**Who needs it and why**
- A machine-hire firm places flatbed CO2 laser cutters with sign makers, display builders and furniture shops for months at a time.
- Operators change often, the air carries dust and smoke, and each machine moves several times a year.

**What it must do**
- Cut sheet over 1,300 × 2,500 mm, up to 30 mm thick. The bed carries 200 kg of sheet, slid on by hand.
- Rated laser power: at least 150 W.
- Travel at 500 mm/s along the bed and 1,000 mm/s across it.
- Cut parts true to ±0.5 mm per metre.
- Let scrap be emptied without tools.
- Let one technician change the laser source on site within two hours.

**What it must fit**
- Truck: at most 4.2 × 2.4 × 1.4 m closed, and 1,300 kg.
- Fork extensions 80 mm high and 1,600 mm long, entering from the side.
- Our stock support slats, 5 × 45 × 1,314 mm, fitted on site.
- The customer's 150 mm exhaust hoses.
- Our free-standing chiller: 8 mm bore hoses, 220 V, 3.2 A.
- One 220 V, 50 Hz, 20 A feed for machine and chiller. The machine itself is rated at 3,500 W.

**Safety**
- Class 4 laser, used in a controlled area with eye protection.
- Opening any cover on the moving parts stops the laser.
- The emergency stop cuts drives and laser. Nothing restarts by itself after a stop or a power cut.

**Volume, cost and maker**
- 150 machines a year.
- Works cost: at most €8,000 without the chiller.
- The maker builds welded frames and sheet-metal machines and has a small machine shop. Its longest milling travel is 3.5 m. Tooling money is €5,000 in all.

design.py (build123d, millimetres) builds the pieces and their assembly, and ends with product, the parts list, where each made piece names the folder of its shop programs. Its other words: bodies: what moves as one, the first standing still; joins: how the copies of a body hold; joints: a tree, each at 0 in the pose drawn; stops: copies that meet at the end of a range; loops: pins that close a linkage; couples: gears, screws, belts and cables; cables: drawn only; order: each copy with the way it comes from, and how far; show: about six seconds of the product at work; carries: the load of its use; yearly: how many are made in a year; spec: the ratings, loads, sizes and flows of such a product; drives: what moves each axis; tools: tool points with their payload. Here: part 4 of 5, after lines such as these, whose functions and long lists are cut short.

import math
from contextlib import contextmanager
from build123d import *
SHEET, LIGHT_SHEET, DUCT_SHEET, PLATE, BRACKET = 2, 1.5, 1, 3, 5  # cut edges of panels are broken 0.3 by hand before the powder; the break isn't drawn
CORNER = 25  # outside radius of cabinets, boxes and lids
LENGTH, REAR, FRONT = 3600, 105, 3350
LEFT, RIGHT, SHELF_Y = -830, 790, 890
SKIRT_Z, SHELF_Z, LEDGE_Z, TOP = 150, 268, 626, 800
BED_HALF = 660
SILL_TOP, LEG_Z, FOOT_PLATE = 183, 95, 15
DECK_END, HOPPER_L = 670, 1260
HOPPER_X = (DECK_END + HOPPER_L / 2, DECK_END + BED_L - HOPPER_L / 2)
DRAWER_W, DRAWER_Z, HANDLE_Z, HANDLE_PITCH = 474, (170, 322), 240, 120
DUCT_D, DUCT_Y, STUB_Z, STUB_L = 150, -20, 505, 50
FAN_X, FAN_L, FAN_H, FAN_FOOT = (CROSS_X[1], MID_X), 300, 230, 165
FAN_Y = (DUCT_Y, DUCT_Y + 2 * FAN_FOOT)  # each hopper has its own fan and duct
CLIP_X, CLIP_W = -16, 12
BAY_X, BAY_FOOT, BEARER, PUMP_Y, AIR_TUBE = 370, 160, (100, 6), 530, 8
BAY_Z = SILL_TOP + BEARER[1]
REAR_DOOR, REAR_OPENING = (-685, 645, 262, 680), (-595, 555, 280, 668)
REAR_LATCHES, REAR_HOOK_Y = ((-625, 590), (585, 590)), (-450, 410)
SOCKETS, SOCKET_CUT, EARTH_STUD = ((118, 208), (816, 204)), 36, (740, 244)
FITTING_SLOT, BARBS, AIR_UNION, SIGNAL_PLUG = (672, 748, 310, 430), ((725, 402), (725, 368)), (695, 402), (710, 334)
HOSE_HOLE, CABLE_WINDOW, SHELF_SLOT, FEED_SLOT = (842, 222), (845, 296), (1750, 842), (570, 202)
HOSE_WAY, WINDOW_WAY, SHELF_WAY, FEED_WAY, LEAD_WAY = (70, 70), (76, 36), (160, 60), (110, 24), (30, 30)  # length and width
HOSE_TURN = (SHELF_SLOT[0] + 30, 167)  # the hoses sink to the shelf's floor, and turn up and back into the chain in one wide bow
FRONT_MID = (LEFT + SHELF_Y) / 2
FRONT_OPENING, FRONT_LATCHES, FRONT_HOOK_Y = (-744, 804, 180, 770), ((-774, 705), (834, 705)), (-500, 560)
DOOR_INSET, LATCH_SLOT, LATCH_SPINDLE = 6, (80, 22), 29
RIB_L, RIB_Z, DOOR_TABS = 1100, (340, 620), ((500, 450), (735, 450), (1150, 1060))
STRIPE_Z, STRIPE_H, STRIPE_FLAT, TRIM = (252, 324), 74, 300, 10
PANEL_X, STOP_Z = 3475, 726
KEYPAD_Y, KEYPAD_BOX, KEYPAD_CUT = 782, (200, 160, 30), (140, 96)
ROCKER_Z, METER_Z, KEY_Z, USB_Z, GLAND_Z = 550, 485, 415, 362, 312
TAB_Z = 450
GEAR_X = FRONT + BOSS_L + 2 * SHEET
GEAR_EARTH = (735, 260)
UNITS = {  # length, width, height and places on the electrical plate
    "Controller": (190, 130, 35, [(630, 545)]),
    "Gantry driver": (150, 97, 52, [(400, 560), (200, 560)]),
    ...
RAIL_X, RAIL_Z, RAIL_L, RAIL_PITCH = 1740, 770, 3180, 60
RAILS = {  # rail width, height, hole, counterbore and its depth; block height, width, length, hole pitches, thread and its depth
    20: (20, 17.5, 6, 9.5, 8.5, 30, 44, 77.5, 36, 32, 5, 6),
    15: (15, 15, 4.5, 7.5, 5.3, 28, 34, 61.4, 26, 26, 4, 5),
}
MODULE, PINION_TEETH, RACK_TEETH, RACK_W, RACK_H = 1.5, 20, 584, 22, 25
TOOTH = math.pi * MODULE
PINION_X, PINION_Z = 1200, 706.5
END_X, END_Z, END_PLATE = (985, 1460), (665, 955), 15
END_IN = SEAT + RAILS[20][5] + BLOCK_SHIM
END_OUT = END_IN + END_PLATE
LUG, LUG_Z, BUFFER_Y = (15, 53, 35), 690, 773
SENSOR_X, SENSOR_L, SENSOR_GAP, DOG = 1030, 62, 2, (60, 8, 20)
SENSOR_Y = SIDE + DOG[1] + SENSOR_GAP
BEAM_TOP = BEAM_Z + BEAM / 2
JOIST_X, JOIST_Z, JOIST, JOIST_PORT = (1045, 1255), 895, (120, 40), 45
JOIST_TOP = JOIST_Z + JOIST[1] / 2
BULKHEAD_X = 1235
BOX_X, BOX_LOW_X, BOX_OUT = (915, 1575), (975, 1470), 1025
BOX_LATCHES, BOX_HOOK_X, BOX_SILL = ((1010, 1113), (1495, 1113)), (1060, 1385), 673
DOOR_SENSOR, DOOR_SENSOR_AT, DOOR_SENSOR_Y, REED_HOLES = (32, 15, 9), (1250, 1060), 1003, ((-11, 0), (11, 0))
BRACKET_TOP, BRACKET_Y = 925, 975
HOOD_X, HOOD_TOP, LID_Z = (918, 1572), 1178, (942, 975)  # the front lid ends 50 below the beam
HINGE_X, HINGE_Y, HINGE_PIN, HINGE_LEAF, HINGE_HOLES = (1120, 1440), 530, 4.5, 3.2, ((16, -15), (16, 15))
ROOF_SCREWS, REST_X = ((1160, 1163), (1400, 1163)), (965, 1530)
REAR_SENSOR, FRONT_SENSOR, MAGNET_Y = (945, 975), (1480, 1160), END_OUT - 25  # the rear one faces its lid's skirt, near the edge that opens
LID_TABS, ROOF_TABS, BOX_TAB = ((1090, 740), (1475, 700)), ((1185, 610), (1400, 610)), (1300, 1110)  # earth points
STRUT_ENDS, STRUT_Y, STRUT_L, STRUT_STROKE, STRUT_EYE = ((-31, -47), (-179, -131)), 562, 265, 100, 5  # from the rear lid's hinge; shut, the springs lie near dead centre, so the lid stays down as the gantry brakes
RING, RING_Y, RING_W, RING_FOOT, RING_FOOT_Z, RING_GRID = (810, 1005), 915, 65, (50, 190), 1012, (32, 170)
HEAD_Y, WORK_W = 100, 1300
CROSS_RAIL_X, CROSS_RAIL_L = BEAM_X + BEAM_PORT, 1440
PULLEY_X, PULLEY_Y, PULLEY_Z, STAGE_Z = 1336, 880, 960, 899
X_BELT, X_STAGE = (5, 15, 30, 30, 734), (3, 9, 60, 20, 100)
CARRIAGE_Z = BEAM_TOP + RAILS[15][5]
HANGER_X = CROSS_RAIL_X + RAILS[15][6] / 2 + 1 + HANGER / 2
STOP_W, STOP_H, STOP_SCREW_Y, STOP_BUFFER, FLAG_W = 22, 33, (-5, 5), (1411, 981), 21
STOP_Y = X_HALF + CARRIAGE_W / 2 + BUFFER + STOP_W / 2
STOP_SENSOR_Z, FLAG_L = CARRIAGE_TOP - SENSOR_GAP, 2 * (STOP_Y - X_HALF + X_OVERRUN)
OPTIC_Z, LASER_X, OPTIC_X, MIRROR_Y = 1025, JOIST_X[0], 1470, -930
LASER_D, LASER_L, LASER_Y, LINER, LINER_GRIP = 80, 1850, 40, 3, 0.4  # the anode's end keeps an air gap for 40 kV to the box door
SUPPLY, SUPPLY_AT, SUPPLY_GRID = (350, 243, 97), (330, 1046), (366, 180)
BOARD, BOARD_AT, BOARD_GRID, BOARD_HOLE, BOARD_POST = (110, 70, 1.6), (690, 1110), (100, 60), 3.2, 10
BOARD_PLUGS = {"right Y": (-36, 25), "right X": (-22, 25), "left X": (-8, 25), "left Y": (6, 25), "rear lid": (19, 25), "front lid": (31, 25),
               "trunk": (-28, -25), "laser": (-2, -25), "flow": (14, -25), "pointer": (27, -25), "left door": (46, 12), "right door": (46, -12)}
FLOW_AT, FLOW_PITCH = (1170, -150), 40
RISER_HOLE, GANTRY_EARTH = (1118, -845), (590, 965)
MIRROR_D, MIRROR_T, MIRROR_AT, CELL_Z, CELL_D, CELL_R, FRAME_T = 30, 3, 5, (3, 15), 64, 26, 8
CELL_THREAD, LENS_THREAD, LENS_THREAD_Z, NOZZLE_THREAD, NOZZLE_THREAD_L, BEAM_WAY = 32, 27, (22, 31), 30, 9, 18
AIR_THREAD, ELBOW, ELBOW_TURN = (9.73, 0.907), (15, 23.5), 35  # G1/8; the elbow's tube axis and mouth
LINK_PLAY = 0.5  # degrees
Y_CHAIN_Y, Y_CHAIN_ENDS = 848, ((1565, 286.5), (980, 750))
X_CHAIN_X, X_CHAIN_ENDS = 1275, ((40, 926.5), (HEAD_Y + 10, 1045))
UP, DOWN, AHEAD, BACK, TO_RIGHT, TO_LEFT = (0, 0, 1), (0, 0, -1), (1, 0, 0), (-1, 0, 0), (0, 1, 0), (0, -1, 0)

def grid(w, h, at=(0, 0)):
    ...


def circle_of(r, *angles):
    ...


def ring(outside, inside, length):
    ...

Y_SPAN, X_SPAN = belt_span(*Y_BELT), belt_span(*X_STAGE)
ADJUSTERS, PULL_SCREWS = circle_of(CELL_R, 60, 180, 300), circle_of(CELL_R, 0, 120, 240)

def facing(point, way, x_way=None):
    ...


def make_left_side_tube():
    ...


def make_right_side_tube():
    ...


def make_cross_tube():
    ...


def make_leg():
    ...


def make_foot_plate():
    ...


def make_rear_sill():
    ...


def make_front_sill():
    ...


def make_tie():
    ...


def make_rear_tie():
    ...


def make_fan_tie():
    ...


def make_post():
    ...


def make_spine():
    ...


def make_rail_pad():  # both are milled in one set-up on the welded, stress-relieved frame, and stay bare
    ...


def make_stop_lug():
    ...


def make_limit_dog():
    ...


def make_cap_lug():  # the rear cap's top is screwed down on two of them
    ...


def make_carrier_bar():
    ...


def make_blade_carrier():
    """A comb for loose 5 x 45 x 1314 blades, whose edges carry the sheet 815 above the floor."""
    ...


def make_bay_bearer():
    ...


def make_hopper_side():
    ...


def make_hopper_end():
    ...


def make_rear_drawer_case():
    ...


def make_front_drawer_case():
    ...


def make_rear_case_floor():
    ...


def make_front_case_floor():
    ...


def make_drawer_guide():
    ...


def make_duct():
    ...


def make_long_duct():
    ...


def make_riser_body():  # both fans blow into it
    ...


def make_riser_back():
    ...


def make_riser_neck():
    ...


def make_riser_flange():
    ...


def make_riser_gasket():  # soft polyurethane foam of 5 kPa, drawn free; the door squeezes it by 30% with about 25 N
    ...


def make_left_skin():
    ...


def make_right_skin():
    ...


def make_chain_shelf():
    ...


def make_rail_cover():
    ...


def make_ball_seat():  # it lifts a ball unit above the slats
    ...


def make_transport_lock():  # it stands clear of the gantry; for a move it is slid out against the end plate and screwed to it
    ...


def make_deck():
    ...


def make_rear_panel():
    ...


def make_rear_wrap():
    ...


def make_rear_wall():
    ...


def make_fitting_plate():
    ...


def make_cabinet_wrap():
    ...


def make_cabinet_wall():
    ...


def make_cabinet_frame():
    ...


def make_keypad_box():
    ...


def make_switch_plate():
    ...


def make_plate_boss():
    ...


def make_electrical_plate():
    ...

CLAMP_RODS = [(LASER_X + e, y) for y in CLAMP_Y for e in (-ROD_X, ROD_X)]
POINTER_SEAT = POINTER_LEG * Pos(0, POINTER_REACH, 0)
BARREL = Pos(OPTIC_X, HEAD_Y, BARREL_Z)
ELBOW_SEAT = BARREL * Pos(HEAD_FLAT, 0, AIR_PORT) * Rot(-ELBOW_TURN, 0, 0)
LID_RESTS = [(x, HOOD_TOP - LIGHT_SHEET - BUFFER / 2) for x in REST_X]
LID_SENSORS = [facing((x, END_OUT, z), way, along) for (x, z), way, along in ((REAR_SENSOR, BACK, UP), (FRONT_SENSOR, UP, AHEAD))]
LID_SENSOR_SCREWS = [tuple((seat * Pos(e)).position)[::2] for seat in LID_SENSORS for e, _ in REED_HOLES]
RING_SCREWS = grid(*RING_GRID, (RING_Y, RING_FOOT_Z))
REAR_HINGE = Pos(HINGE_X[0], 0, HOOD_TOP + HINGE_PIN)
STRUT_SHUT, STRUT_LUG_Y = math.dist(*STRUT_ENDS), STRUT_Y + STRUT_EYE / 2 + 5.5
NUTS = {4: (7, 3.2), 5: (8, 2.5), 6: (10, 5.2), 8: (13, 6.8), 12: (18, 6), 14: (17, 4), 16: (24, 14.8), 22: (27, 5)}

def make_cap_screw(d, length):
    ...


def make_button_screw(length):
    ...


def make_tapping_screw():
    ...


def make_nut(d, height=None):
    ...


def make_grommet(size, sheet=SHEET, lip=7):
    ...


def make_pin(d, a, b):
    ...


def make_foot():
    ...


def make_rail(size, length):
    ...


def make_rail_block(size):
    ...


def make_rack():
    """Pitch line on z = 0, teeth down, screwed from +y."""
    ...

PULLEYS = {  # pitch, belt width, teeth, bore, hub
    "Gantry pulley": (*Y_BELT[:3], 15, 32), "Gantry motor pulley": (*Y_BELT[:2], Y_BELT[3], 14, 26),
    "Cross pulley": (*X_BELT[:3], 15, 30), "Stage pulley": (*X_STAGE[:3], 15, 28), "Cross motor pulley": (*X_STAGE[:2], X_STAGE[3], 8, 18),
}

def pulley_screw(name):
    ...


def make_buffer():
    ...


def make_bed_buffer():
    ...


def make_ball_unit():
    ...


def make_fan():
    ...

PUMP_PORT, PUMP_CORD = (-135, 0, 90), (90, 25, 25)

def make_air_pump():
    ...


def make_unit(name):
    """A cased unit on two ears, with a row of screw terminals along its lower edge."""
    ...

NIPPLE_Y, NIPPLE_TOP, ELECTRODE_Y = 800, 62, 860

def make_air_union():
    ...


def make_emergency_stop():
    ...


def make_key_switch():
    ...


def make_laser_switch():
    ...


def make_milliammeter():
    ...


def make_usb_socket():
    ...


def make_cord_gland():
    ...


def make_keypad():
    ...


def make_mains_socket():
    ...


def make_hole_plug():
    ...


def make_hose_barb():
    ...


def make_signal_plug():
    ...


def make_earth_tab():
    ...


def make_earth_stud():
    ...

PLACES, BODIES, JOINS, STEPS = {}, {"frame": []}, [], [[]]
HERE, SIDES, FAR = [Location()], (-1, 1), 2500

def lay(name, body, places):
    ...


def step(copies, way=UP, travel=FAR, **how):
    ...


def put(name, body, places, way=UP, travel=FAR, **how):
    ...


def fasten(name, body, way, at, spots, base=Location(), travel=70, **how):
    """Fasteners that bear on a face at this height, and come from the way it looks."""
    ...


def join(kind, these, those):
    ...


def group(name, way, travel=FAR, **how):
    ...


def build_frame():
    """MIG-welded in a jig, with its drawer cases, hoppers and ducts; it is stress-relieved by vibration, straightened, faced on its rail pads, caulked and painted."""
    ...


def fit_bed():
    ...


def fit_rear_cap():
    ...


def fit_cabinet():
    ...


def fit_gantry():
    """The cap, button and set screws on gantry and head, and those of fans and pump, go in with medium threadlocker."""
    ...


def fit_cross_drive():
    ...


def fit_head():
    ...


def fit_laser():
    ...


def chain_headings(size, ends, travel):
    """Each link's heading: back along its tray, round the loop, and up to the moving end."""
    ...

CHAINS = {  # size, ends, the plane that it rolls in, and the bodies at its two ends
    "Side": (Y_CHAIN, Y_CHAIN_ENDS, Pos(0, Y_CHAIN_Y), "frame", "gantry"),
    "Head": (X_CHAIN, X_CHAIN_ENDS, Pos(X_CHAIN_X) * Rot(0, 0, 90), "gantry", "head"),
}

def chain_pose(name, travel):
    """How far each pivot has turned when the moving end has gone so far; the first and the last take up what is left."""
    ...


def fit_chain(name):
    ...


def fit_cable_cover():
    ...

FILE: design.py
def strut_line(s):
    """A gas spring's eyes on the roof and on the lid, and the way from one to the other."""
    top, end = ((REAR_HINGE * Pos(x, s * STRUT_Y, z)).position for x, z in STRUT_ENDS)
    return top, end, (end - top).normalized()


def fit_strut(s, side):
    """Each eye turns on a screw, which a nut locks in the tapped lug."""
    (top, end, way), inward = strut_line(s), (0, -s, 0)
    places = [facing(at, way, way.cross(Vector(TO_RIGHT))) for at in (top, end)]
    ends = list(zip(("gantry", "rear lid"), STRUT_ENDS))
    for body, at in ends:
        fasten("Nut M6", body, inward, s * STRUT_LUG_Y, [at], REAR_HINGE)
    step(lay("Gas spring", f"{side} strut", places[:1]) + lay("Gas spring rod", f"{side} strut rod", places[1:]), inward, 70)
    for body, at in ends:
        fasten("Cap screw M6x16", body, inward, s * (STRUT_Y - STRUT_EYE / 2 - 0.3), [at], REAR_HINGE)


def fit_hood():
    with group("hose ring", BACK):
        foot, gusset = put("Ring foot", "gantry", [Pos(BOX_X[0], RING_Y, RING_FOOT_Z)]), put("Ring gusset", "gantry", HERE, BACK)
        join("weld", gusset, foot + put("Hose ring", "gantry", [facing((RING[0], RING_Y - RING_W / 2, RING[1]), TO_RIGHT)], BACK))
    fasten("Tapping screw", "gantry", BACK, BOX_X[0] - PLATE, RING_SCREWS)
    for s in SIDES:
        fasten("Lid rest", "gantry", (0, -s, 0), s * END_OUT, LID_RESTS)
        fasten("Nut M6", "gantry", (0, s, 0), s * (END_OUT + SHEET), LID_RESTS, travel=300)
    put("Lid sensor", "gantry", LID_SENSORS)
    fasten("Cap screw M3x8", "gantry", TO_RIGHT, END_OUT + SHEET, LID_SENSOR_SCREWS, travel=300)
    with group("hood", UP):
        roof = put("Hood roof", "gantry", [Pos(sum(HINGE_X) / 2, 0, HOOD_TOP)])
        lugs = [REAR_HINGE * Pos(0, s * (STRUT_LUG_Y + PLATE / 2)) for s in SIDES]
        join("weld", roof, put("Roof lug", "gantry", lugs, DOWN) + fasten("Earth tab", "gantry", DOWN, HOOD_TOP - LIGHT_SHEET, ROOF_TABS))
        magnets = ((AHEAD, HOOD_X[0] + LIGHT_SHEET, [(MAGNET_Y, REAR_SENSOR[1])]), (DOWN, HOOD_TOP - LIGHT_SHEET, [(FRONT_SENSOR[0], MAGNET_Y)]))
        for k, name in enumerate(("rear lid", "front lid")):
            with group(name, (2 * k - 1, 0, 0)):
                sheet = put(name.capitalize(), name, HERE)
                if not k:
                    join("weld", sheet, put("Lid lug", name, lugs, AHEAD))
                join("weld", sheet, fasten("Earth tab", name, DOWN, HOOD_TOP - LIGHT_SHEET, [LID_TABS[k]]))
                join("glue", sheet, fasten("Lid magnet", name, *magnets[k]))
            for y in (-HINGE_Y, HINGE_Y):
                hinge = Pos(HINGE_X[k], y, HOOD_TOP + HINGE_PIN) * Rot(0, 0, 180 * k)
                step(lay("Hinge leaf", "gantry", [hinge]) + lay("Hinge flap", name, [hinge]))
                for body, side in (("gantry", 1), (name, -1)):
                    spots = [(side * u, v) for u, v in HINGE_HOLES]
                    fasten("Countersunk screw M4x12", body, UP, HINGE_LEAF - HINGE_PIN, spots, hinge)
                    fasten("Lock nut M4", body, DOWN, -HINGE_PIN - LIGHT_SHEET, spots, hinge)
        for s, side in zip(SIDES, ("left", "right")):
            fit_strut(s, side)
    for s in SIDES:
        fasten("Tapping screw", "gantry", (0, s, 0), s * (END_OUT + SHEET), ROOF_SCREWS, travel=300)


def fit_door(name, body, place, out, hooks, latches, **extras):
    """A door hangs on two spot-welded hooks, and two quarter-turn latches hold its top."""
    out = Vector(out)
    with group(f"door {len(PLACES.get('Door hook', [])) // 2 + 1}", None, path=[list(out * 0.5 + Vector(0, 0, 20)), list(out * 300)]):
        door = put(name, body, [place])
        join("weld", put("Door hook", body, [facing(at, UP, -out) for at in hooks], -out), door)
        for kind, pieces in extras.items():  # the trims' glue is double-sided foam tape
            for piece, places, side in pieces:
                join(kind, put(piece, body, places, out * side), door)
    for at, way in zip(latches, (AHEAD, BACK) if out.Y else (UP, UP)):
        seat = facing(at, out, way)
        latch = put("Latch", body, [seat], out)
        join("snap", latch, door)
        join("snap", put("Latch lever", body, [seat], out, turn={"at": list((seat * Pos(LATCH_SPINDLE)).position), "axis": list(out), "angle": 90}), latch)


def fit_doors():
    face = LENGTH - SHEET
    fit_door("Rear door", "frame", Location(), BACK, [(0, y, REAR_OPENING[2]) for y in REAR_HOOK_Y], [(-SHEET, *at) for at in REAR_LATCHES],
             weld=[("Exhaust stub", [facing((-SHEET, DUCT_Y, STUB_Z), BACK)], 1), ("Door rib", [Pos(0, DUCT_Y, z) for z in RIB_Z], -1), ("Earth tab", [facing((0, *DOOR_TABS[0]), AHEAD)], -1)])
    join("clamp", put("Hose clip", "frame", [facing((CLIP_X, DUCT_Y, STUB_Z), BACK, TO_LEFT)], BACK), ["Exhaust stub-1"])
    fit_door("Front door", "frame", Pos(face), AHEAD, [(face, y, FRONT_OPENING[2]) for y in FRONT_HOOK_Y], [(LENGTH, *at) for at in FRONT_LATCHES],
             weld=[("Door rib", [Pos(face, FRONT_MID, z) * Rot(0, 0, 180) for z in RIB_Z], -1), ("Earth tab", [facing((face, *DOOR_TABS[1]), BACK)], -1)],
             glue=[("Front trim", [Pos(LENGTH, FRONT_MID)], 1)])
    for s in SIDES:
        inside, (u, v) = s * (BOX_OUT - SHEET), DOOR_TABS[2]
        fit_door("Box door", "gantry", Pos(0, s * (BOX_OUT - SHEET / 2)), (0, s, 0), [(x, inside, BOX_SILL) for x in BOX_HOOK_X], [(x, s * BOX_OUT, z) for x, z in BOX_LATCHES],
                 weld=[("Earth tab", [facing((u, inside, v), (0, -s, 0))], -1)],
                 glue=[("Box trim", [Pos(0, s * (BOX_OUT + TRIM / 2))], 1), ("Lid magnet", [facing((DOOR_SENSOR_AT[0], inside, DOOR_SENSOR_AT[1]), (0, -s, 0))], -1)])


def fit_drawers():
    for drawer, x in zip(("rear drawer", "front drawer"), HOPPER_X):
        with group(drawer, TO_LEFT):
            join("weld", put("Drawer tray", drawer, [Pos(x, 0, SILL_TOP + SHEET)]), put("Drawer front", drawer, [Pos(x, LEFT)], TO_LEFT))
            put("Drawer handle", drawer, [Pos(x, LEFT - SHEET, HANDLE_Z)], TO_LEFT)
            fasten("Button screw M5x10", drawer, TO_RIGHT, LEFT, [(x + s * HANDLE_PITCH / 2, HANDLE_Z) for s in SIDES])


build_frame()
fit_bed()
fit_rear_cap()
fit_cabinet()
fit_gantry()
fit_cross_drive()
fit_head()
fit_chain("Side")
fit_chain("Head")
fit_cable_cover()
fit_laser()
fit_hood()
fit_doors()
fit_drawers()


def placed(name, piece):
    return [place * piece for place in PLACES[name]]


# Pieces

def made(material, finish, *names):
    return {name: {"folder": name.lower().replace(" ", "_"), "material": material, "finish": finish} for name in names}


def bought(what, material, finish, grams, *threads, **more):
    return {"bought": what, "material": material, "finish": finish, "grams": grams, **({"threads": list(threads)} if threads else {}), **more}


def thread(male, d, pitch, start, end):
    return {"male": male, "d": d, "pitch": pitch, "from": list(start), "to": list(end)}


def axial(male, d, pitch, z0, z1, at=(0, 0)):
    return thread(male, d, pitch, (*at, z0), (*at, z1))


def rail_set(rail, size, length, grams):
    what = f"profile rail and carriage {size}, standard, {length} long"
    height, _, _, along, apart, d, depth = RAILS[size][5:]
    return {rail: bought(what, "bearing steel", "ground steel", grams[0]),
            f"{rail} block": bought(what, "bearing steel", "ground steel", grams[1], *[axial(False, d, {4: 0.7, 5: 0.8}[d], height, height - depth, at) for at in grid(along, apart)])}


def pulley(name, grams):
    pitch, width, teeth, bore, hub = PULLEYS[name]
    return bought(f"timing pulley HTD {pitch}M, {teeth} teeth, {width} mm belt, bore {bore}", "aluminium 6061", "aluminium", grams,
                  thread(False, 4, 0.7, (0, bore / 2, pulley_screw(name)), (0, hub / 2, pulley_screw(name))))


BLACK, DARK, GREY, GREEN = "#17181c paint", "#3a3c45 paint", "#aaa9a7 paint", "#62d40e paint"
S235, DC01, ALUMINIUM = "mild steel S235", "steel DC01", "aluminium 6061-T6"
NEMA34, NEMA23 = "NEMA stepper motor 34, 86 x 80, keyed shaft 14, 4.5 N m, 5.5 A", "NEMA stepper motor 23, 56 x 76, D shaft 8 x 26, 1.9 N m, 2.8 A"
TUBE_UNIT, IDLER_UNIT = "sealed water-cooled CO2 laser tube 180 W, 80 x 1850", "toothed idler HTD 5M, 30 teeth, on sealed ball bearings"
HINGE_UNIT, M22 = "die-cast cabinet hinge 50 x 52, countersunk for M4", axial(True, 22, 1.5, 0, -12)
LATCH_UNIT = "flat quarter-turn cabinet latch 98 x 29, clip-in, with key lock and push-button lever catch"
STRUT_UNIT = "gas spring with eyes 6/15, stroke 100, length 265, 100 N"
PIECES = {
    **made(S235, BLACK, "Left side tube", "Right side tube", "Cross tube", "Leg", "Foot plate", "Rear sill", "Front sill", "Tie", "Rear tie", "Fan tie", "Post", "Spine",
           "Rail pad", "Stop lug", "Limit dog", "Drawer guide", "Bay bearer", "Riser flange", "Blade carrier", "Drive bracket", "Mirror bracket",
           "Idler bracket", "Carrier bar", "Cap lug", "Ball seat", "Transport lock"),
    **made(DC01, BLACK, "Hopper side", "Hopper end", "Rear drawer case", "Front drawer case", "Rear case floor", "Front case floor", "Duct", "Long duct",
           "Riser body", "Riser back", "Riser neck", "Tube shelf", "Chain arm", "Pointer bracket", "Limit flag"),
    **made(DC01, DARK, "Rear panel", "Rear wrap", "Rear wall", "Fitting plate", "Rear door", "Exhaust stub", "Front door", "Door hook", "Drawer tray", "Drawer front",
           "Cable cover", "Box wall", "Box frame", "Left box hood", "Right box hood", "Left box skirt", "Right box skirt", "Sensor bracket"),
    **made(S235, DARK, "Chain ledge", "Door rib"),
    **made(DC01, GREY, "Left skin", "Right skin", "Chain shelf", "Deck", "Cabinet wrap", "Cabinet wall", "Cabinet frame", "Keypad box", "Box door", "Hood roof",
           "Rear lid", "Front lid", "Hose ring", "Ring gusset", "Ring foot", "Roof lug", "Lid lug"),
    **made(S235, GREY, "Plate boss"),
    **made(DC01, GREEN, "Rail cover", "Switch plate"),
    **made("acrylic", "#62d40e plastic", "Front trim", "Box trim"),
    **made("galvanised steel DX51D", "zinc steel", "Electrical plate"),
    **made("foam", "black foam", "Riser gasket"),
    **made("aluminium 6063-T6", "anodised aluminium", "Cross beam", "Tube beam", "Chain beam"),
    **made("aluminium 6063-T6", DARK, "Fume duct", "Fume hanger", "Hanger cap"),
    **made("aluminium 5052-H32", DARK, "Fume cup", "Cup floor", "Duct cheek"),
    **made(ALUMINIUM, "anodised aluminium", "Left end plate", "Right end plate", "Reducer body", "Motor plate", "Motor spacer", "Bearing spacer",
           "Bearing housing", "Idler post", "Tension block", "Cross stop", "Striker"),

    **made("free-cutting steel 11SMnPb30", "blackened steel", "Inner spacer"),
    **made(ALUMINIUM, "black anodised aluminium", "Carriage", "Belt clamp", "Belt jaw", "Mirror block", "Mirror frame", "Mirror cell", "Sleeve", "Tube clamp"),
    **made(ALUMINIUM, "red anodised aluminium", "Nozzle"),
    **made("brass C360", "brass", "Lens barrel", "Lens ring", "Mirror ring"),
    **made("steel C45", "blackened steel", "Pinion shaft", "Cross shaft"),
    **made("stainless steel 304", "stainless steel", "Mirror spring", "Block shim"),
    **made("FR4", "green plastic", "Junction board"),
    **{name: {"bought": "ISO4762 " + name.split()[-1]} for name in PLACES if name.startswith("Cap screw")},
    **{name: {"bought": "ISO4032 " + name.split()[-1]} for name in PLACES if name.startswith("Nut")},
    "Button screw M5x10": {"bought": "ISO7380 M5x10"},
    "Button screw M5x16": {"bought": "ISO7380 M5x16"},
    "Hex screw M5x45": {"bought": "ISO4017 M5x45"},
    "Set screw M4x6": {"bought": "ISO4026 M4x6"},
    "Tapping screw": {"bought": "TAPPING 4.2x9.5"},
    "Countersunk screw M4x12": {"bought": "ISO10642 M4x12"},
    "Lock nut M4": {"bought": "ISO10511 M4"},
    "Thin nut M5": {"bought": "ISO4035 M5x0.5"},
    "Thin nut M12": {"bought": "ISO4035 M12x1"},
    "Dowel 8x30": {"bought": "ISO2338 8x30"},
    "Dowel 6x24": {"bought": "ISO2338 6x24"},
    "Height rod": {"bought": "ROD M8x185"},
    "Bearing inner ring": {"bought": "BEARING 6002"},
    "Bearing outer ring": {"bought": "BEARING 6002"},
    "Shim": bought("support washer DIN 988, 15 x 21 x 2", "steel", "steel", 2.7),
    "Key": bought("parallel key DIN 6885 A, 5 x 5 x 20", "steel C45", "steel", 3.7),
    "Board post": bought("hexagon standoff M3 x 10", "brass", "brass", 1.6, axial(False, 3, 0.5, 0, BOARD_POST)),
    "Panel nut": bought("panel nut M22 x 1.5", "brass", "nickel", 9, axial(False, 22, 1.5, 0, 5)),
    "Levelling foot": bought("steel levelling foot M16 x 100, base 80, 1500 kg", "steel", "zinc steel", 1000, axial(True, 16, 2, 38, 130)),
    **rail_set("Bed rail", 20, RAIL_L, (7030, 300)),
    **rail_set("Cross rail", 15, CROSS_RAIL_L, (2090, 180)),
    "Rack": bought("gear rack module 1.5, 22 x 25 x 2752, hardened teeth", "steel C45", "steel", 10600),  # two lengths butted end to end, drawn as one
    "Gantry motor": bought(NEMA34, "steel", "black paint", 1750),
    "Gantry rotor": bought(NEMA34, "steel", "steel", 650),
    "Cross motor": bought(NEMA23, "steel", "black paint", 800),
    "Cross rotor": bought(NEMA23, "steel", "steel", 250),
    **{name: pulley(name, grams) for name, grams in zip(PULLEYS, (300, 22, 90, 90, 12))},
    "Idler": bought(IDLER_UNIT, "aluminium 6061", "aluminium", 75),
    "Idler core": bought(IDLER_UNIT, "bearing steel", "steel", 40),
    "Gantry belt": bought("timing belt HTD 5M, 15 wide, endless, 400 long, 80 teeth", "rubber", "black rubber", 21, flexible=True),
    "Stage belt": bought("timing belt HTD 3M, 9 wide, endless, 300 long, 100 teeth", "rubber", "black rubber", 7, flexible=True),
    "Cross belt": bought("timing belt HTD 5M, 15 wide, steel cords, cut to 3670", "rubber", "black rubber", 220, flexible=True),  # drawn closed; its ends meet under the jaw
    "Buffer": bought("rubber buffer 20 x 20, stud M6", "rubber", "black rubber", 14, axial(True, 6, 1, 0, -10)),
    "Bed buffer": bought("rubber buffer 40 x 40, stud M8, 130 N/mm", "rubber", "black rubber", 80, axial(True, 8, 1.25, 0, -23)),  # a pair takes the gantry's 21 J in 13 mm
    "Gas spring": bought(STRUT_UNIT, "steel", "black paint", 60),
    "Gas spring rod": bought(STRUT_UNIT, "steel", "chrome", 38),
    "Lid rest": bought("nylon pillar 20 x 20, stud M6", "PA6", "black plastic", 12, axial(True, 6, 1, 0, -10)),
    "Keypad grommet": bought("rubber grommet for a 30 mm hole, 30 x 24, 2 mm panel", "rubber", "black rubber", 4.2, flexible=True),
    "Bracket grommet": bought("rubber grommet for a 30 mm hole, 5 mm panel", "rubber", "black rubber", 5, flexible=True),
    "Hose grommet": bought("rubber grommet for a 70 mm hole, 2 mm panel", "rubber", "black rubber", 8, flexible=True),
    **{f"{name} grommet": bought(f"oval rubber grommet for a {length} x {width} slot, 2 mm panel", "rubber", "black rubber", grams, flexible=True)
       for name, (length, width), grams in (("Window", WINDOW_WAY, 7), ("Feed", FEED_WAY, 9), ("Shelf", SHELF_WAY, 14))},
    "Proximity switch": bought("inductive proximity switch M12, flush, range 4 mm, NPN, 24 V", "brass", "nickel", 30, axial(True, 12, 1, 0, 56)),
    "Lid magnet": bought("disc magnet 20 x 3", "neodymium", "nickel", 7),
    "Lid sensor": bought("magnetic reed door sensor 24 V 0.5 A", "PBT-GF30", "black plastic", 8, *[thread(False, 3, 0.5, (x, 0, 0), (x, -10, 0)) for x, _ in REED_HOLES]),
    "Door sensor": bought("flat magnetic reed door sensor 24 V 0.5 A, 32 x 15 x 9", "PBT-GF30", "black plastic", 6),
    **{f"{name} chain {piece}": bought(f"drag chain {size}, {what}", "PA6", "black plastic", grams)
       for name, size, grams in (("Side", "30 x 60", 45), ("Head", "16 x 20", 10)) for piece, what in (("link", "link"), ("anchor", "fixed end"), ("fork", "moving end"))},
    "Ball unit": bought("drop-in ball transfer unit 22, two-hole flange, 130 kg", "steel", "zinc steel", 140),
    "Drawer handle": bought("bow handle 120, M5", "zinc", "chrome", 110, *[thread(False, 5, 0.8, (s * HANDLE_PITCH / 2, 0, 0), (s * HANDLE_PITCH / 2, -12, 0)) for s in SIDES]),
    "Latch": bought(LATCH_UNIT, "zinc", "chrome", 80),
    "Latch lever": bought(LATCH_UNIT, "zinc", "chrome", 30),
    "Hinge leaf": bought(HINGE_UNIT, "zinc", "black paint", 35),
    "Hinge flap": bought(HINGE_UNIT, "zinc", "black paint", 30),
    "Hole plug": bought("hole plug 18", "PA6", "white plastic", 2),
    "Exhaust fan": bought("in-line centrifugal duct fan 150, 220 V 550 W", "galvanised steel", "zinc steel", 13000,
                          *[axial(False, 6, 1, SILL_TOP, SILL_TOP + 8, (0, s * FAN_FOOT)) for s in SIDES]),
    "Hose clip": bought("worm-drive hose clip 140 to 160, 12 wide", "stainless steel 430", "blackened steel", 55),
    "Duct band": bought("wrap-round rubber duct clamp 150 x 55", "rubber EPDM", "black rubber", 150),  # its two steel straps aren't drawn
    "Air pump": bought("electromagnetic air pump 220 V 135 W, push-in outlet for 8 mm tube", "aluminium", "aluminium", 5200),
    "Hose barb": bought("bulkhead hose barb 8, M12 x 1", "brass", "brass", 30, axial(True, 12, 1, 0, -12)),
    "Air union": bought("push-in bulkhead union for 8 mm tube, M14 x 1", "brass", "blue plastic", 28, axial(True, 14, 1, 0, -20)),
    "Union nut": bought("panel nut M14 x 1", "brass", "nickel", 3.5, axial(False, 14, 1, 0, NUTS[14][1])),
    "Signal plug": bought("circular connector GX12, 3 poles, socket with plug", "zinc", "nickel", 20, axial(True, 12, 1, 0, -14)),
    "Earth stud": bought("earth stud M8 with knurled nut", "brass", "brass", 35, axial(True, 8, 1.25, 0, -13)),
    "Earth tab": bought("weld-on earth stud with 6.3 mm lug", "steel", "zinc steel", 3),
    "Mains socket": bought("snap-in mains socket 220 V 10 A", "PC V0", "white plastic", 35),
    "Keypad": bought("Ruida RDC6445 keypad and display, 24 V", "ABS", "light grey plastic", 330),
    "Controller": bought("Ruida RDC6445 laser controller 24 V 15 W", "steel", "black paint", 750),
    "Gantry driver": bought("stepper driver 48 V 6 A", "aluminium", "black paint", 600),
    "Cross driver": bought("stepper driver 48 V 3 A", "aluminium", "black paint", 280),
    "Motor supply": bought("switch-mode supply 220 V to 48 V 12.5 A", "aluminium", "aluminium", 950),
    "Logic supply": bought("switch-mode supply 220 V to 24 V 4.5 A", "aluminium", "aluminium", 340),
    "Fuse block": bought("distribution terminal block 220 V 25 A, eight ways with 6.3 A fuses, neutral and earth bars", "PA6 V0", "grey plastic", 320),
    "Mains filter": bought("mains filter 220 V 30 A", "steel", "nickel", 220),
    "Contactor": bought("contactor 220 V 25 A, coil 220 V, with one NO auxiliary contact", "PA6 V0", "grey plastic", 370),
    "Control fuse": bought("fuse holder with 10 x 38 fuse, 220 V 2 A", "PA6 V0", "white plastic", 60),
    "Breaker": bought("circuit breaker (fuse) with 30 mA earth-leakage trip, 2 poles, 220 V C20", "PA6 V0", "white plastic", 230),
    "Emergency stop": bought("red mushroom-head E-stop switch, twist release, 2 NC, 220 V 6 A", "PA6 V0", "red plastic", 60, M22),
    "Key switch": bought("key selector switch 22 mm, off - on - start with spring return from start, 2 NO, 220 V 6 A", "PA6 V0", "black plastic", 50, M22),
    "Laser switch": bought("latching push switch 22 mm, 220 V 6 A", "PA6 V0", "red plastic", 30, M22),
    "Milliammeter": bought("clip-in panel milliammeter 50 mA, 48 x 48", "ABS", "white plastic", 45),
    "USB socket": bought("USB panel socket 22 mm", "PA6", "black plastic", 15, M22),
    "Cord gland": bought("cable gland M22 for a 10 mm cord", "PA6", "black plastic", 12, M22),
    "Laser tube": bought(TUBE_UNIT, "glass", "clear", 4200),
    "Tube cap": bought(TUBE_UNIT, "aluminium", "aluminium", 90),
    "Tube liner": bought("sponge rubber clamp lining 20 x 4", "rubber EPDM", "black rubber", 10),  # the clamps squeeze it to 3; it is drawn a few tenths into the glass
    "Anode boot": bought("silicone terminal boot 40 kV", "silicone", "red silicone", 6),
    "Laser supply": bought("CO2 laser power supply 220 V 900 W, 40 kV 38 mA", "aluminium", "blue anodised aluminium", 5500),
    "Flow switch": bought("water flow switch 24 V, barbs 10", "acetal (POM)", "black plastic", 70),
    "Mirror": bought("molybdenum laser mirror 30 x 3", "molybdenum", "chrome", 22),
    "Lens": bought("zinc selenide lens 25, focal length 63.5", "glass", "clear", 6),
    "Lens washer": bought("PTFE washer 25 x 21 x 1", "PTFE", "white plastic", 0.3),
    "Mirror adjuster": bought("knurled adjusting screw M5 x 0.5 x 22", "brass", "brass", 8, axial(True, 5, 0.5, 0, 22)),
    "Focus screw": bought("knurled thumb screw M5 x 12", "brass", "brass", 11, axial(True, 5, 0.8, 0, 12)),
    "Air elbow": bought("push-in elbow G1/8, 8 mm tube, swivelling", "brass", "blue plastic", 14, thread(True, *AIR_THREAD, (0, 0, 0), (-5, 0, 0))),
    "Red pointer": bought("red diode pointer 5 V 5 mW, M12 x 1", "brass", "black anodised aluminium", 18, axial(True, 12, 1, 0, 24)),
}
for planned, threads in {
    "Mirror cell": [axial(False, CELL_THREAD, 1, MIRROR_AT + MIRROR_T + 2, CELL_Z[1]), *[axial(False, 5, 0.5, *CELL_Z, at) for at in ADJUSTERS]],
    "Mirror ring": [axial(True, CELL_THREAD, 1, 3, 7)],
    "Lens barrel": [axial(False, LENS_THREAD, 1, *LENS_THREAD_Z), axial(False, NOZZLE_THREAD, 1, 0, NOZZLE_THREAD_L)],
    "Lens ring": [axial(True, LENS_THREAD, 1, 3, 7)], "Nozzle": [axial(True, NOZZLE_THREAD, 1, 2, 6.7)],
    "Tube beam": [axial(False, 8, 1.25, JOIST[1] / 2, 0, (x - LASER_X, y)) for x, y in CLAMP_RODS],
    "Foot plate": [axial(False, 16, 2, 0, FOOT_PLATE)], "Cross stop": [axial(False, 12, 1, BEAM_TOP, BEAM_TOP + STOP_H, (HANGER_X, 0))],
    **{f"{side} end plate": [thread(False, 12, 1, *[(SENSOR_X, y, LUG_Z) for y in (0, s * END_PLATE)])] for s, side in zip(SIDES, ("Left", "Right"))},
}.items():
    PIECES[planned]["threads"] = threads


# Motion

def joint(name, kind, on, moves, at, axis, **more):
    return {"name": name, "type": kind, "on": on, "moves": moves, "at": list(at), "axis": list(axis), **more}


def chain_joints(name):
    """Each pivot bends from straight to the chain's radius. The links' stops and their weight on the tray make the chain roll as chain_pose gives it; the stops aren't drawn"""
    size, ends, plane, fixed, _ = CHAINS[name]
    headings, most = chain_headings(size, ends, 0), math.degrees(size[0] / size[3])
    return [joint(f"{name.lower()} chain {k + 1}", "hinge", f"{name.lower()} link {k}" if k else fixed, f"{name.lower()} link {k + 1}", link.position, Plane(plane).y_dir,
                  range=[round(b - a - LINK_PLAY, 1), round(b - a + most + LINK_PLAY, 1)], limp=True) for k, (link, a, b) in enumerate(zip(PLACES[f"{name} chain link"], [180, *headings], headings))]


def cutting_path(*corners):
    """Straight cuts at 500 mm/s along the bed and 1000 mm/s across it; both drag chains roll along."""
    moves = []
    for a, b in zip(corners, corners[1:]):
        count = math.ceil(math.dist(a, b) / 25)
        for k in range(1, count + 1):
            y, x = (round(p + (q - p) * k / count, 2) for p, q in zip(a, b))
            seconds = max(abs(b[0] - a[0]) / 500, abs(b[1] - a[1]) / 1000) / count
            moves.append({"move": {"Y": y, "X": x, **chain_pose("Side", y), **chain_pose("Head", x)}, "seconds": round(seconds, 3), "steady": True})
    return moves


def rear_lid_swing():
    """It opens until its gas springs are at full length."""
    a, b = (math.hypot(*end) for end in STRUT_ENDS)
    shut, wide = (math.degrees(math.acos((a * a + b * b - length ** 2) / (2 * a * b))) for length in (STRUT_SHUT, STRUT_L))
    return round(wide - shut, 2)


def front_lid_swing():
    """Open, it lies on the roof with its rounded shoulder, far past its balance."""
    reach = math.hypot(HOOD_X[1] - HINGE_X[1] - CORNER, CORNER + HINGE_PIN)
    return round(180 + math.degrees(math.asin((CORNER + HINGE_PIN) / reach) - math.asin((CORNER - HINGE_PIN) / reach)), 2)


def strut_joints(s, side):
    top, _, way = strut_line(s)
    return [joint(f"{side} strut", "hinge", "gantry", f"{side} strut", top, TO_RIGHT),
            joint(f"{side} strut rod", "slide", f"{side} strut", f"{side} strut rod", top, way, range=[STRUT_L - STRUT_STROKE - STRUT_SHUT, STRUT_L - STRUT_SHUT])]


LID_SWINGS = (rear_lid_swing(), front_lid_swing())
PINION_TURN, PULLEY_TURN = 360 / (TOOTH * PINION_TEETH), 360 / (X_BELT[0] * X_BELT[2])  # degrees a millimetre

# Cables and hoses

CABLES = []
MAINS, SIGNAL, MOTOR, LIVE, NEUTRAL, EARTH = "black plastic", "grey plastic", "#35b5a5 plastic", "brown plastic", "blue plastic", "yellow plastic"
WATER, AIR = "white silicone", "light blue plastic"


def run(body, *corners):
    """A stretch on one body, with corners bent to four diameters; its ties and clips aren't drawn"""
    def points(d):
        p = [Vector(c) for c in corners]
        ways = [(b - a).normalized() for a, b in zip(p, p[1:])]
        cuts = [0, *[max(4 * d * math.tan(math.radians(u.get_angle(v)) / 2), d) for u, v in zip(ways, ways[1:])], 0]
        through = []
        for k, way in enumerate(ways):
            share = min(1, ((p[k + 1] - p[k]).length - 1) / (cuts[k] + cuts[k + 1] or 1))
            through += [(body, p[k] + way * cuts[k] * share, way), (body, p[k + 1] - way * cuts[k + 1] * share, way)]
        return through
    return points


def lane(name, aside, above):
    pitch = CHAINS[name][0][0]
    return lambda d: [(f"{name.lower()} link {k + 1}", (link * Pos(pitch / 2, aside, above)).position, Plane(link).x_dir) for k, link in enumerate(PLACES[f"{name} chain link"])]


def cable(d, finish, *stretches):
    CABLES.append({"d": d, "finish": finish, "through": [[body, [round(v, 2) for v in at], [round(v, 4) for v in way]] for stretch in stretches for body, at, way in stretch(d)]})


def terminal(name, pole, copy=0):
    length, width, height, spots = UNITS[name]
    return GEAR_X + height - 6, spots[copy][0] + 12 * pole - 6 * (length // 16 - 1), spots[copy][1] + 6 - width / 2


def over(point, level):
    """The point in one of the layers of wiring in front of the electrical plate."""
    return GEAR_X + 110 + 7 * level, *point[1:]


def contact(z, side, depth=43):
    """The way into one terminal of a panel device."""
    return [(PANEL_X + 4 * side, SHELF_Y - y, z) for y in (90, depth)]


def bridge(z):
    """The link that puts a panel device's two contacts in series."""
    (a, start), (b, end) = contact(z + 4, -1, 45), contact(z - 4, 1, 45)
    cable(2.5, LIVE, run("frame", start, (a[0] - 4, a[1] + 15, a[2] + 4), (b[0] + 4, b[1] + 15, b[2] - 4), end))


def jumper(d, finish, level, start, *end):
    cable(d, finish, run("frame", start, over(start, level), *([] if end[1:] else [over(end[0], level)]), *end))


EARTH_POINT = (GEAR_X + 32, *GEAR_EARTH)


def wire_cabinet():
    split = (PANEL_X, SHELF_Y - 60, GLAND_Z)
    hank = [("frame", (PANEL_X + u, SHELF_Y + 75 + 1.4 * k, GLAND_Z - 45 + v), Vector(-v, 0, u).normalized()) for k, (u, v) in enumerate(circle_of(45, *range(180, 900, 45)))]
    cable(10, MAINS, run("frame", split, (PANEL_X, SHELF_Y + 30, GLAND_Z)), lambda d: hank)  # the cord hangs coiled until it is wired to the wall
    for finish, end in ((LIVE, terminal("Breaker", 4)), (NEUTRAL, terminal("Breaker", 3)), (EARTH, EARTH_POINT)):
        jumper(4, finish, -1, end, (PANEL_X, SHELF_Y - 100, GLAND_Z), split)
    for k, finish in enumerate((LIVE, NEUTRAL)):
        jumper(4, finish, k, terminal("Breaker", k), terminal("Mains filter", 3 - k))
        jumper(4, finish, k, terminal("Mains filter", k), terminal("Contactor", 3 - k))
        jumper(4, finish, 2, terminal("Contactor", 1 - k), terminal("Fuse block", 1 - k))
    jumper(4, EARTH, 1, EARTH_POINT, terminal("Fuse block", 10))
    jumper(2.5, EARTH, 2, EARTH_POINT, *contact(TAB_Z, 0, 12))
    _, _, height, ((y, z),) = UNITS["Contactor"]
    coil_return, coil, hold_in, hold_out = ((GEAR_X + height, y + u, z + 10) for u in (-27, -9, 9, 27))
    jumper(4, LIVE, -1, terminal("Contactor", 3), terminal("Control fuse", 0))
    jumper(2.5, LIVE, 3, terminal("Control fuse", 4), *contact(STOP_Z + 4, 1, 45))
    bridge(STOP_Z)
    cable(2.5, LIVE, run("frame", *contact(STOP_Z - 4, -1, 45)[::-1], *contact(KEY_Z + 4, 1, 45)))
    bridge(KEY_Z)
    jumper(2.5, LIVE, 4, coil, *contact(KEY_Z - 4, -1, 45))
    jumper(2.5, LIVE, 5, hold_in, *contact(KEY_Z + 4, -1, 45))
    jumper(2.5, LIVE, 0, hold_out, coil)
    jumper(2.5, NEUTRAL, 1, coil_return, terminal("Contactor", 2))
    y, z = DOOR_TABS[1]
    cable(2.5, EARTH, run("frame", EARTH_POINT, over(EARTH_POINT, 4), over((0, y - 250, z - 90), 4), over((0, y, z), 4), (LENGTH - SHEET - 12, y, z)))  # its plug pulls off the door
    jumper(6, MAINS, 5, terminal("Fuse block", 2), terminal("Motor supply", 13))
    jumper(6, MAINS, 0, terminal("Fuse block", 8), terminal("Logic supply", 7))
    jumper(6, MAINS, 0, terminal("Fuse block", 9), *contact(ROCKER_Z, 1, 38))
    jumper(5, MAINS, 1, terminal("Logic supply", 1), terminal("Controller", 4))
    for k, (driver, copy) in enumerate(DRIVERS):
        jumper(5, MAINS, k - 2, terminal("Motor supply", 8 - 2 * k), terminal(driver, 1, copy))
        jumper(5, SIGNAL, k - 5, terminal("Controller", k), terminal(driver, 6, copy))
    jumper(5, SIGNAL, -3, terminal("Controller", 9), *[(PANEL_X, KEYPAD_Y, TOP + z) for z in (-60, 8)])
    jumper(4, SIGNAL, -4, terminal("Controller", 10), *contact(USB_Z, 0, 28))


def wire_bed():
    z, high, pass_y = FEED_SLOT[1], SILL_TOP + FAN_H - 28, BED_HALF - 18
    lanes = [FEED_SLOT[0] + 12 * k for k in range(-2, 4)]
    ends = [[(x, y, z), (x, y, high), (x, side + 150, high)] for x, y, side in zip(FAN_X[::-1], lanes, FAN_Y[::-1])]
    ends.append([(610, lanes[2], z), *[(BAY_X + PUMP_CORD[0] + x, PUMP_Y + PUMP_CORD[1], BAY_Z + PUMP_CORD[2]) for x in (90, -3)]])
    for k, (x, at, depth) in enumerate(((60, SOCKETS[0], 22), (40, EARTH_STUD, 13), (85, SIGNAL_PLUG, 32))):
        ends.append([(860, lanes[3 + k], z), (780, pass_y, z + 20 * (k + 1)), (x, pass_y, z + 20 * (k + 1)), (x, *at), (depth, *at)])
    starts = [*[(7, MAINS, terminal("Fuse block", 3 + k)) for k in range(4)], (4, EARTH, EARTH_POINT), (5, SIGNAL, terminal("Controller", 5))]
    for k, ((d, finish, start), y, end) in enumerate(zip(starts, lanes, ends)):
        cable(d, finish, run("frame", start, over(start, 6 + k), over((0, y, z), 6 + k), *end))
    cable(7, MAINS, run("frame", *[(x, y + 9, v - 9) for (y, v), xs in zip(SOCKETS, ((22, 52), (52, 22))) for x in xs]))
    cable(2.5, EARTH, run("frame", (13, *EARTH_STUD), (34, *EARTH_STUD), (34, DOOR_TABS[0][0] - 150, EARTH_STUD[1]), (34, *DOOR_TABS[0]), (12, *DOOR_TABS[0])))
    y, z = SIGNAL_PLUG
    hank = [("frame", (-50 + 1.25 * k, y - 40 + u, z - 80 + v), Vector(0, -v, u).normalized()) for k, (u, v) in enumerate(circle_of(55, *range(135, 1620, 45)))]
    cable(5, "#3f9a4a plastic", lambda d: [("frame", (-26, y, z), BACK), *hank])  # the chiller's alarm lead hangs coiled from its plug


def to_gantry(d, finish, aside, below, above, *onward):
    """Through the side chain: hoses lie in its outer layer and cables in the inner one."""
    layer = 6.5 if finish in (WATER, AIR) else -6.5
    (x0, z0), (x1, z1) = Y_CHAIN_ENDS
    y = Y_CHAIN_Y + aside
    if layer > 0:
        (x, _, z), (turn, floor) = below[-1], HOSE_TURN
        below = [*below, (x, y, z), (BAY_X, y, z), (DECK_END, y, floor), (turn, y, floor), (turn, y, z0 - layer)]
    else:
        below = [*below, (FRONT + 80 + aside, RIGHT - 40, z0 - layer), (FRONT + 80 + aside, y, z0 - layer)]
    cable(d, finish, run("frame", *below, (x0 + 30, y, z0 - layer)), lane("Side", aside, layer), run("gantry", (x1 + 30, y, z1 + layer), (above[0], y, z1 + layer), *above[1:]), *onward)


def to_head(aside, *end):
    (y0, z0), (y1, z1) = X_CHAIN_ENDS
    x = X_CHAIN_X - aside
    return [(x, END_IN - 80, BEAM_TOP + 20), (x, END_IN - 230, z0), (x, y0 + 25, z0)], lane("Head", aside, 0), run("head", (x, y1 + 25, z1), (x, y1 + 70 + aside, z1), *end)


def plug(name, depth=30):
    """The way out of one socket of the junction board."""
    u, v = BOARD_PLUGS[name]
    return [(BULKHEAD_X - BOARD_POST - BOARD[2] - x, BOARD_AT[0] - u, BOARD_AT[1] + v) for x in (0, depth)]


def supply_terminal(z):
    return [(BULKHEAD_X - 62, SUPPLY_AT[0] + SUPPLY[0] / 2 + y, z) for y in (60, 12)]


def earth_gantry():
    """The wires to the doors pull off their tabs."""
    stud, (u, v), x = [(BULKHEAD_X - k, *GANTRY_EARTH) for k in (32, 95)], DOOR_TABS[2], RISER_HOLE[0] + 12
    roof, lids = ([[(*at, HOOD_TOP - LIGHT_SHEET - k) for k in (34, 12)] for at in tabs] for tabs in (ROOF_TABS, LID_TABS))
    for s in SIDES:
        box = [(BOX_TAB[0], s * (END_OUT + SHEET + k), BOX_TAB[1]) for k in (70, 12)]
        way = [(x, 540, 1005), (x, -END_OUT - 20, 1005), (x + 60, -END_OUT - 80, 1005)] if s < 0 else [(1215, 720, 1035), (1215, END_OUT + 80, 1035)]
        cable(2.5, EARTH, run("gantry", *stud, *way, *box))
        cable(2.5, EARTH, run("gantry", *box[::-1], (u + 190, s * (BOX_OUT - 70), v + 50), (u, s * (BOX_OUT - 50), v), (u, s * (BOX_OUT - SHEET - 12), v)))
    cable(2.5, EARTH, run("gantry", *stud, *[(u, GANTRY_EARTH[0], z) for u, z in ((stud[1][0], 1020), (1215, 1125))], *roof[0]))
    for name, tab, lid_tab, hinge in zip(("rear lid", "front lid"), roof, lids, HINGE_X):
        cable(2.5, EARTH, run("gantry", *tab[::-1], (hinge, tab[0][1] + 20, 1140)), run(name, *lid_tab))


def wire_gantry():
    x, motor_z, box_y = RISER_HOLE[0], PINION_Z + Y_SPAN, END_OUT + 30

    def rise(aside, y):
        return x, (x, Y_CHAIN_Y + aside, 990 + aside), (x, y, 990 + aside)

    def leave(start, level):
        return start, over(start, level)

    motors = [[(PINION_X - u, s * (END_OUT + 139), motor_z) for u in (110, 49)] for s in SIDES]
    to_gantry(7, MOTOR, 6, leave(terminal(DRIVERS[0][0], 3), 8), (*rise(6, RISER_HOLE[1]), (*RISER_HOLE, 875), (x - 55, -880, motor_z), *motors[0]))
    to_gantry(7, MOTOR, 23, leave(terminal(DRIVERS[1][0], 3, 1), 9), (1050, *motors[1]))
    to_gantry(7, MOTOR, 14.5, leave(terminal(DRIVERS[2][0], 3), 10), (*rise(14.5, 0)[:2], *[(PULLEY_X - X_SPAN - u, PULLEY_Y, BRACKET_TOP + 67) for u in (65, 34)]))
    to_gantry(7, MAINS, -2.5, [*contact(ROCKER_Z, -1, 38)[::-1], (PANEL_X, 690, 350)], (*rise(-2.5, 630), *supply_terminal(987.5)))
    to_gantry(7, SIGNAL, -11, leave(terminal("Controller", 7), 7), (*rise(-11, 740), *plug("trunk", 70)[::-1]))
    to_gantry(4, EARTH, -25, leave(EARTH_POINT, 3), (*rise(-25, GANTRY_EARTH[0]), (BULKHEAD_X - 32, *GANTRY_EARTH)))
    cable(5, SIGNAL, run("gantry", *plug("laser"), *supply_terminal(1050)))
    anode, cathode = ((LASER_X + 34, LASER_Y + s * ELECTRODE_Y, OPTIC_Z) for s in (1, -1))
    outlet = (BULKHEAD_X - 70, SUPPLY_AT[0] + SUPPLY[0] / 2 + 20, SUPPLY_AT[1] + 70)
    cable(6, "red silicone", run("gantry", outlet, *[(outlet[0], y, z) for y, z in ((730, outlet[2]), (775, 1080), (anode[1], 1080), anode[1:])], anode))  # 40 clear of the box wall
    to_gantry(3, MAINS, -20.5, [*contact(METER_Z, -1, 33)[::-1], (PANEL_X - 36, 690, 350)], (*rise(-20.5, cathode[1] + 15), (x, *cathode[1:]), cathode))
    to_gantry(3, MAINS, -16.5, [*contact(METER_Z, 1, 33)[::-1], (PANEL_X - 28, 690, 350)], (*rise(-16.5, 630), *supply_terminal(1000)))
    sensors = [[(u, s * y, LUG_Z) for u, y in ((SENSOR_X + 45, Y_CHAIN_Y), (SENSOR_X, Y_CHAIN_Y), (SENSOR_X, SENSOR_Y + SENSOR_L))] for s in SIDES]
    stops = [[(HANGER_X + u, s * y, z) for u, y, z in ((20, box_y, 1050), (20, END_IN - 5, 1050), (20, END_IN - 5, 905), (0, STOP_Y, 905), (0, STOP_Y, STOP_SENSOR_Z - SENSOR_L))] for s in SIDES]
    doors = [[(DOOR_SENSOR_AT[0] - u, s * (DOOR_SENSOR_Y + DOOR_SENSOR[2] / 2), DOOR_SENSOR_AT[1]) for u in (45, DOOR_SENSOR[0] / 2)] for s in SIDES]
    lids = [[(seat * Pos(0, -5, -back)).position for back in (bend, 6)] for seat, bend in zip(LID_SENSORS, (28, 98))]
    for name, way in {  # those that cross the 40 kV lead drop along the board first, and pass well under it
        "left Y": [(1208, 684, 1040), (x - 6, 600, 1040), (x - 6, RISER_HOLE[1] + 6, 1040), (x - 6, RISER_HOLE[1] + 6, 750), *sensors[0]],
        "right Y": [(1200, 726, 1040), (1140, END_OUT + 13, 1040), (1075, END_OUT + 13, 940), (1075, END_OUT + 13, 715), *sensors[1]],
        "left X": [(1208, 698, 1050), (x, 600, 1050), (x, -box_y, 1050), *stops[0]],
        "right X": [(1193, 712, 1050), (1193, box_y, 1050), *stops[1]],
        "rear lid": [(1208, 671, 930), (lids[0][0].X, END_IN - 15, 930), *lids[0]],
        "front lid": [(1185, 659, 1062), (1185, box_y + 10, 1062), (FRONT_SENSOR[0], box_y + 10, 1062), *lids[1]],
        "left door": [(1200, 652, 1070), (x + 2, 600, 1070), (x + 2, -box_y, 1090), *doors[0]],
        "right door": [(1205, 630, 1068), (1205, box_y, 1068), *doors[1]],
        "flow": [(x + 8, 600, 1080), (x + 8, 50, 1080), (*FLOW_AT, 1080), (*FLOW_AT, JOIST_TOP + SHEET + 36)],
    }.items():
        cable(3.5, SIGNAL, run("gantry", *plug(name), *way))
    pointer = [(BARREL * POINTER_SEAT * Pos(0, 0, z)).position for z in (32, 24)]
    start, *rest = to_head(-5, *[(OPTIC_X, HEAD_Y + 75, z) for z in (X_CHAIN_ENDS[1][1] + 8, CARRIAGE_Z)])
    cable(3, MAINS, run("gantry", *plug("pointer", 23), (1200, 663, 1020), (1200, box_y - 10, 1020), (start[0][0], box_y - 10, 1020), *start), *rest, run("barrel", *pointer))


def lay_hoses():
    """The spring clips that hold the hoses on their barbs aren't drawn"""
    x, arch = RISER_HOLE[0] - 20, OPTIC_Z + NIPPLE_TOP + 54
    ports = [[(u, *barb) for u in (40, 92)] for barb in BARBS]
    left, right = ([(LASER_X, LASER_Y + s * NIPPLE_Y, z) for z in (arch, OPTIC_Z + NIPPLE_TOP)] for s in SIDES)
    inlet, outlet = ([(FLOW_AT[0], FLOW_AT[1] + s * y, JOIST_TOP + SHEET + 18) for y in (130, 45)] for s in SIDES)
    to_gantry(12, WATER, -6, [*ports[0], (80, 768, 335), (62, 755, 236)], (x, (x, Y_CHAIN_Y - 6, 1010), (x + 50, Y_CHAIN_Y, arch), *right))
    cable(12, WATER, run("gantry", *left[::-1], (FLOW_AT[0], -550, arch - 10), *inlet))
    to_gantry(12, WATER, -20, [*ports[1], (62, 732, 222)], (x, (x, Y_CHAIN_Y - 20, 995), (x + 32, 700, 955), (x + 32, 80, 945), *outlet))
    port = (BAY_X + PUMP_PORT[0], PUMP_Y, BAY_Z + PUMP_PORT[2])
    elbow = [(ELBOW_SEAT * Pos(ELBOW[0], 0, z)).position for z in (ELBOW[1] + 12, 5)]
    start, *rest = to_head(5, *[(OPTIC_X + 50, HEAD_Y + 85, z) for z in (X_CHAIN_ENDS[1][1], CARRIAGE_Z)])
    to_gantry(AIR_TUBE, AIR, 8, [port, (74, *port[1:]), (74, 680, 207)],
              (x, (x, Y_CHAIN_Y + 8, start[0][2]), (1200, END_OUT + 30, start[0][2]), (start[0][0], END_OUT + 30, start[0][2]), *start), *rest, run("barrel", *elbow))


DRIVERS = (("Gantry driver", 0), ("Gantry driver", 1), ("Cross driver", 0))
wire_cabinet()
wire_bed()
wire_gantry()
earth_gantry()
lay_hoses()
if __name__ == "__main__":
    assembly = Compound(children=[
        *placed("Leg", make_leg()),  # Leg
        *placed("Foot plate", make_foot_plate()),  # Foot plate
        *placed("Rear sill", make_rear_sill()),  # Rear sill
        *placed("Front sill", make_front_sill()),  # Front sill
        PLACES["Rear tie"][0] * make_rear_tie(),  # Rear tie-1
        *placed("Fan tie", make_fan_tie()),  # Fan tie
        *placed("Tie", make_tie()),  # Tie
        PLACES["Bay bearer"][0] * make_bay_bearer(),  # Bay bearer-1
        PLACES["Rear drawer case"][0] * make_rear_drawer_case(),  # Rear drawer case-1
        *placed("Drawer guide", make_drawer_guide()),  # Drawer guide
        PLACES["Rear case floor"][0] * make_rear_case_floor(),  # Rear case floor-1
        PLACES["Front drawer case"][0] * make_front_drawer_case(),  # Front drawer case-1
        PLACES["Front case floor"][0] * make_front_case_floor(),  # Front case floor-1
        PLACES["Riser body"][0] * make_riser_body(),  # Riser body-1
        PLACES["Riser back"][0] * make_riser_back(),  # Riser back-1
        PLACES["Riser neck"][0] * make_riser_neck(),  # Riser neck-1
        PLACES["Riser flange"][0] * make_riser_flange(),  # Riser flange-1
        *placed("Duct", make_duct()),  # Duct
        PLACES["Long duct"][0] * make_long_duct(),  # Long duct-1
        *placed("Post", make_post()),  # Post
        PLACES["Left side tube"][0] * make_left_side_tube(),  # Left side tube-1
        PLACES["Right side tube"][0] * make_right_side_tube(),  # Right side tube-1
        *placed("Cross tube", make_cross_tube()),  # Cross tube
        *placed("Hopper side", make_hopper_side()),  # Hopper side
        *placed("Hopper end", make_hopper_end()),  # Hopper end
        PLACES["Spine"][0] * make_spine(),  # Spine-1
        *placed("Cap lug", make_cap_lug()),  # Cap lug
        *placed("Carrier bar", make_carrier_bar()),  # Carrier bar
        *placed("Rail pad", make_rail_pad()),  # Rail pad
        *placed("Stop lug", make_stop_lug()),  # Stop lug
        *placed("Limit dog", make_limit_dog()),  # Limit dog
        *placed("Nut M16", make_nut(16)),  # Nut M16
        *placed("Levelling foot", make_foot()),  # Levelling foot
        *placed("Exhaust fan", make_fan()),  # Exhaust fan
        *placed("Button screw M5x10", make_button_screw(10)),  # Button screw M5x10
        *placed("Duct band", ring(DUCT_D + 6, DUCT_D, 55)),  # Duct band
        PLACES["Riser gasket"][0] * make_riser_gasket(),  # Riser gasket-1
        PLACES["Air pump"][0] * make_air_pump(),  # Air pump-1
        *placed("Cap screw M6x10", make_cap_screw(6, 10)),  # Cap screw M6x10
        *placed("Blade carrier", make_blade_carrier()),  # Blade carrier
        PLACES["Left skin"][0] * make_left_skin(),  # Left skin-1
        PLACES["Right skin"][0] * make_right_skin(),  # Right skin-1
        PLACES["Chain shelf"][0] * make_chain_shelf(),  # Chain shelf-1
        PLACES["Shelf grommet"][0] * make_grommet(SHELF_WAY),  # Shelf grommet-1
        *placed("Bed rail block", make_rail_block(20)),  # Bed rail block
        *placed("Bed rail", make_rail(20, RAIL_L)),  # Bed rail
        *placed("Cap screw M5x16", make_cap_screw(5, 16)),  # Cap screw M5x16
        *placed("Rack", make_rack()),  # Rack
        *placed("Cap screw M6x20", make_cap_screw(6, 20)),  # Cap screw M6x20
        *placed("Dowel 8x30", make_pin(8, 0, 30)),  # Dowel 8x30
        *placed("Bed buffer", make_bed_buffer()),  # Bed buffer
        *placed("Buffer", make_buffer()),  # Buffer
        PLACES["Deck"][0] * make_deck(),  # Deck-1
        *placed("Rail cover", make_rail_cover()),  # Rail cover
        *placed("Ball seat", make_ball_seat()),  # Ball seat
        *placed("Ball unit", make_ball_unit()),  # Ball unit
        *placed("Transport lock", make_transport_lock()),  # Transport lock
        *placed("Button screw M5x16", make_button_screw(16)),  # Button screw M5x16
        PLACES["Rear panel"][0] * make_rear_panel(),  # Rear panel-1
        PLACES["Fitting plate"][0] * make_fitting_plate(),  # Fitting plate-1
        PLACES["Rear wrap"][0] * make_rear_wrap(),  # Rear wrap-1
        PLACES["Rear wall"][0] * make_rear_wall(),  # Rear wall-1
        *placed("Hose barb", make_hose_barb()),  # Hose barb
        PLACES["Air union"][0] * make_air_union(),  # Air union-1
        PLACES["Union nut"][0] * make_nut(14),  # Union nut-1
        PLACES["Signal plug"][0] * make_signal_plug(),  # Signal plug-1
        *placed("Thin nut M12", make_nut(12)),  # Thin nut M12
        *placed("Cord gland", make_cord_gland()),  # Cord gland
        *placed("Panel nut", make_nut(22)),  # Panel nut
        *placed("Earth stud", make_earth_stud()),  # Earth stud
        *placed("Nut M8", make_nut(8)),  # Nut M8
        *placed("Mains socket", make_mains_socket()),  # Mains socket
        PLACES["Hose grommet"][0] * make_grommet(HOSE_WAY),  # Hose grommet-1
        *placed("Hole plug", make_hole_plug()),  # Hole plug
        PLACES["Cabinet wall"][0] * make_cabinet_wall(),  # Cabinet wall-1
        PLACES["Cabinet wrap"][0] * make_cabinet_wrap(),  # Cabinet wrap-1
        *placed("Plate boss", make_plate_boss()),  # Plate boss
        PLACES["Cabinet frame"][0] * make_cabinet_frame(),  # Cabinet frame-1
        PLACES["Keypad box"][0] * make_keypad_box(),  # Keypad box-1
        PLACES["Window grommet"][0] * make_grommet(WINDOW_WAY),  # Window grommet-1
        PLACES["Feed grommet"][0] * make_grommet(FEED_WAY),  # Feed grommet-1
        PLACES["Keypad grommet"][0] * make_grommet(LEAD_WAY),  # Keypad grommet-1
        PLACES["Keypad"][0] * make_keypad(),  # Keypad-1
        PLACES["Switch plate"][0] * make_switch_plate(),  # Switch plate-1
        *placed("Earth tab", make_earth_tab()),  # Earth tab
        *placed("Tapping screw", make_tapping_screw()),  # Tapping screw
        PLACES["Emergency stop"][0] * make_emergency_stop(),  # Emergency stop-1
        PLACES["Laser switch"][0] * make_laser_switch(),  # Laser switch-1
        PLACES["Key switch"][0] * make_key_switch(),  # Key switch-1

        PLACES["USB socket"][0] * make_usb_socket(),  # USB socket-1
        PLACES["Milliammeter"][0] * make_milliammeter(),  # Milliammeter-1
        PLACES["Electrical plate"][0] * make_electrical_plate(),  # Electrical plate-1
        PLACES["Controller"][0] * make_unit("Controller"),  # Controller-1
        *placed("Gantry driver", make_unit("Gantry driver")),  # Gantry driver
        PLACES["Cross driver"][0] * make_unit("Cross driver"),  # Cross driver-1
        PLACES["Logic supply"][0] * make_unit("Logic supply"),  # Logic supply-1
        PLACES["Fuse block"][0] * make_unit("Fuse block"),  # Fuse block-1
        PLACES["Motor supply"][0] * make_unit("Motor supply"),  # Motor supply-1
        PLACES["Mains filter"][0] * make_unit("Mains filter"),  # Mains filter-1
        PLACES["Contactor"][0] * make_unit("Contactor"),  # Contactor-1
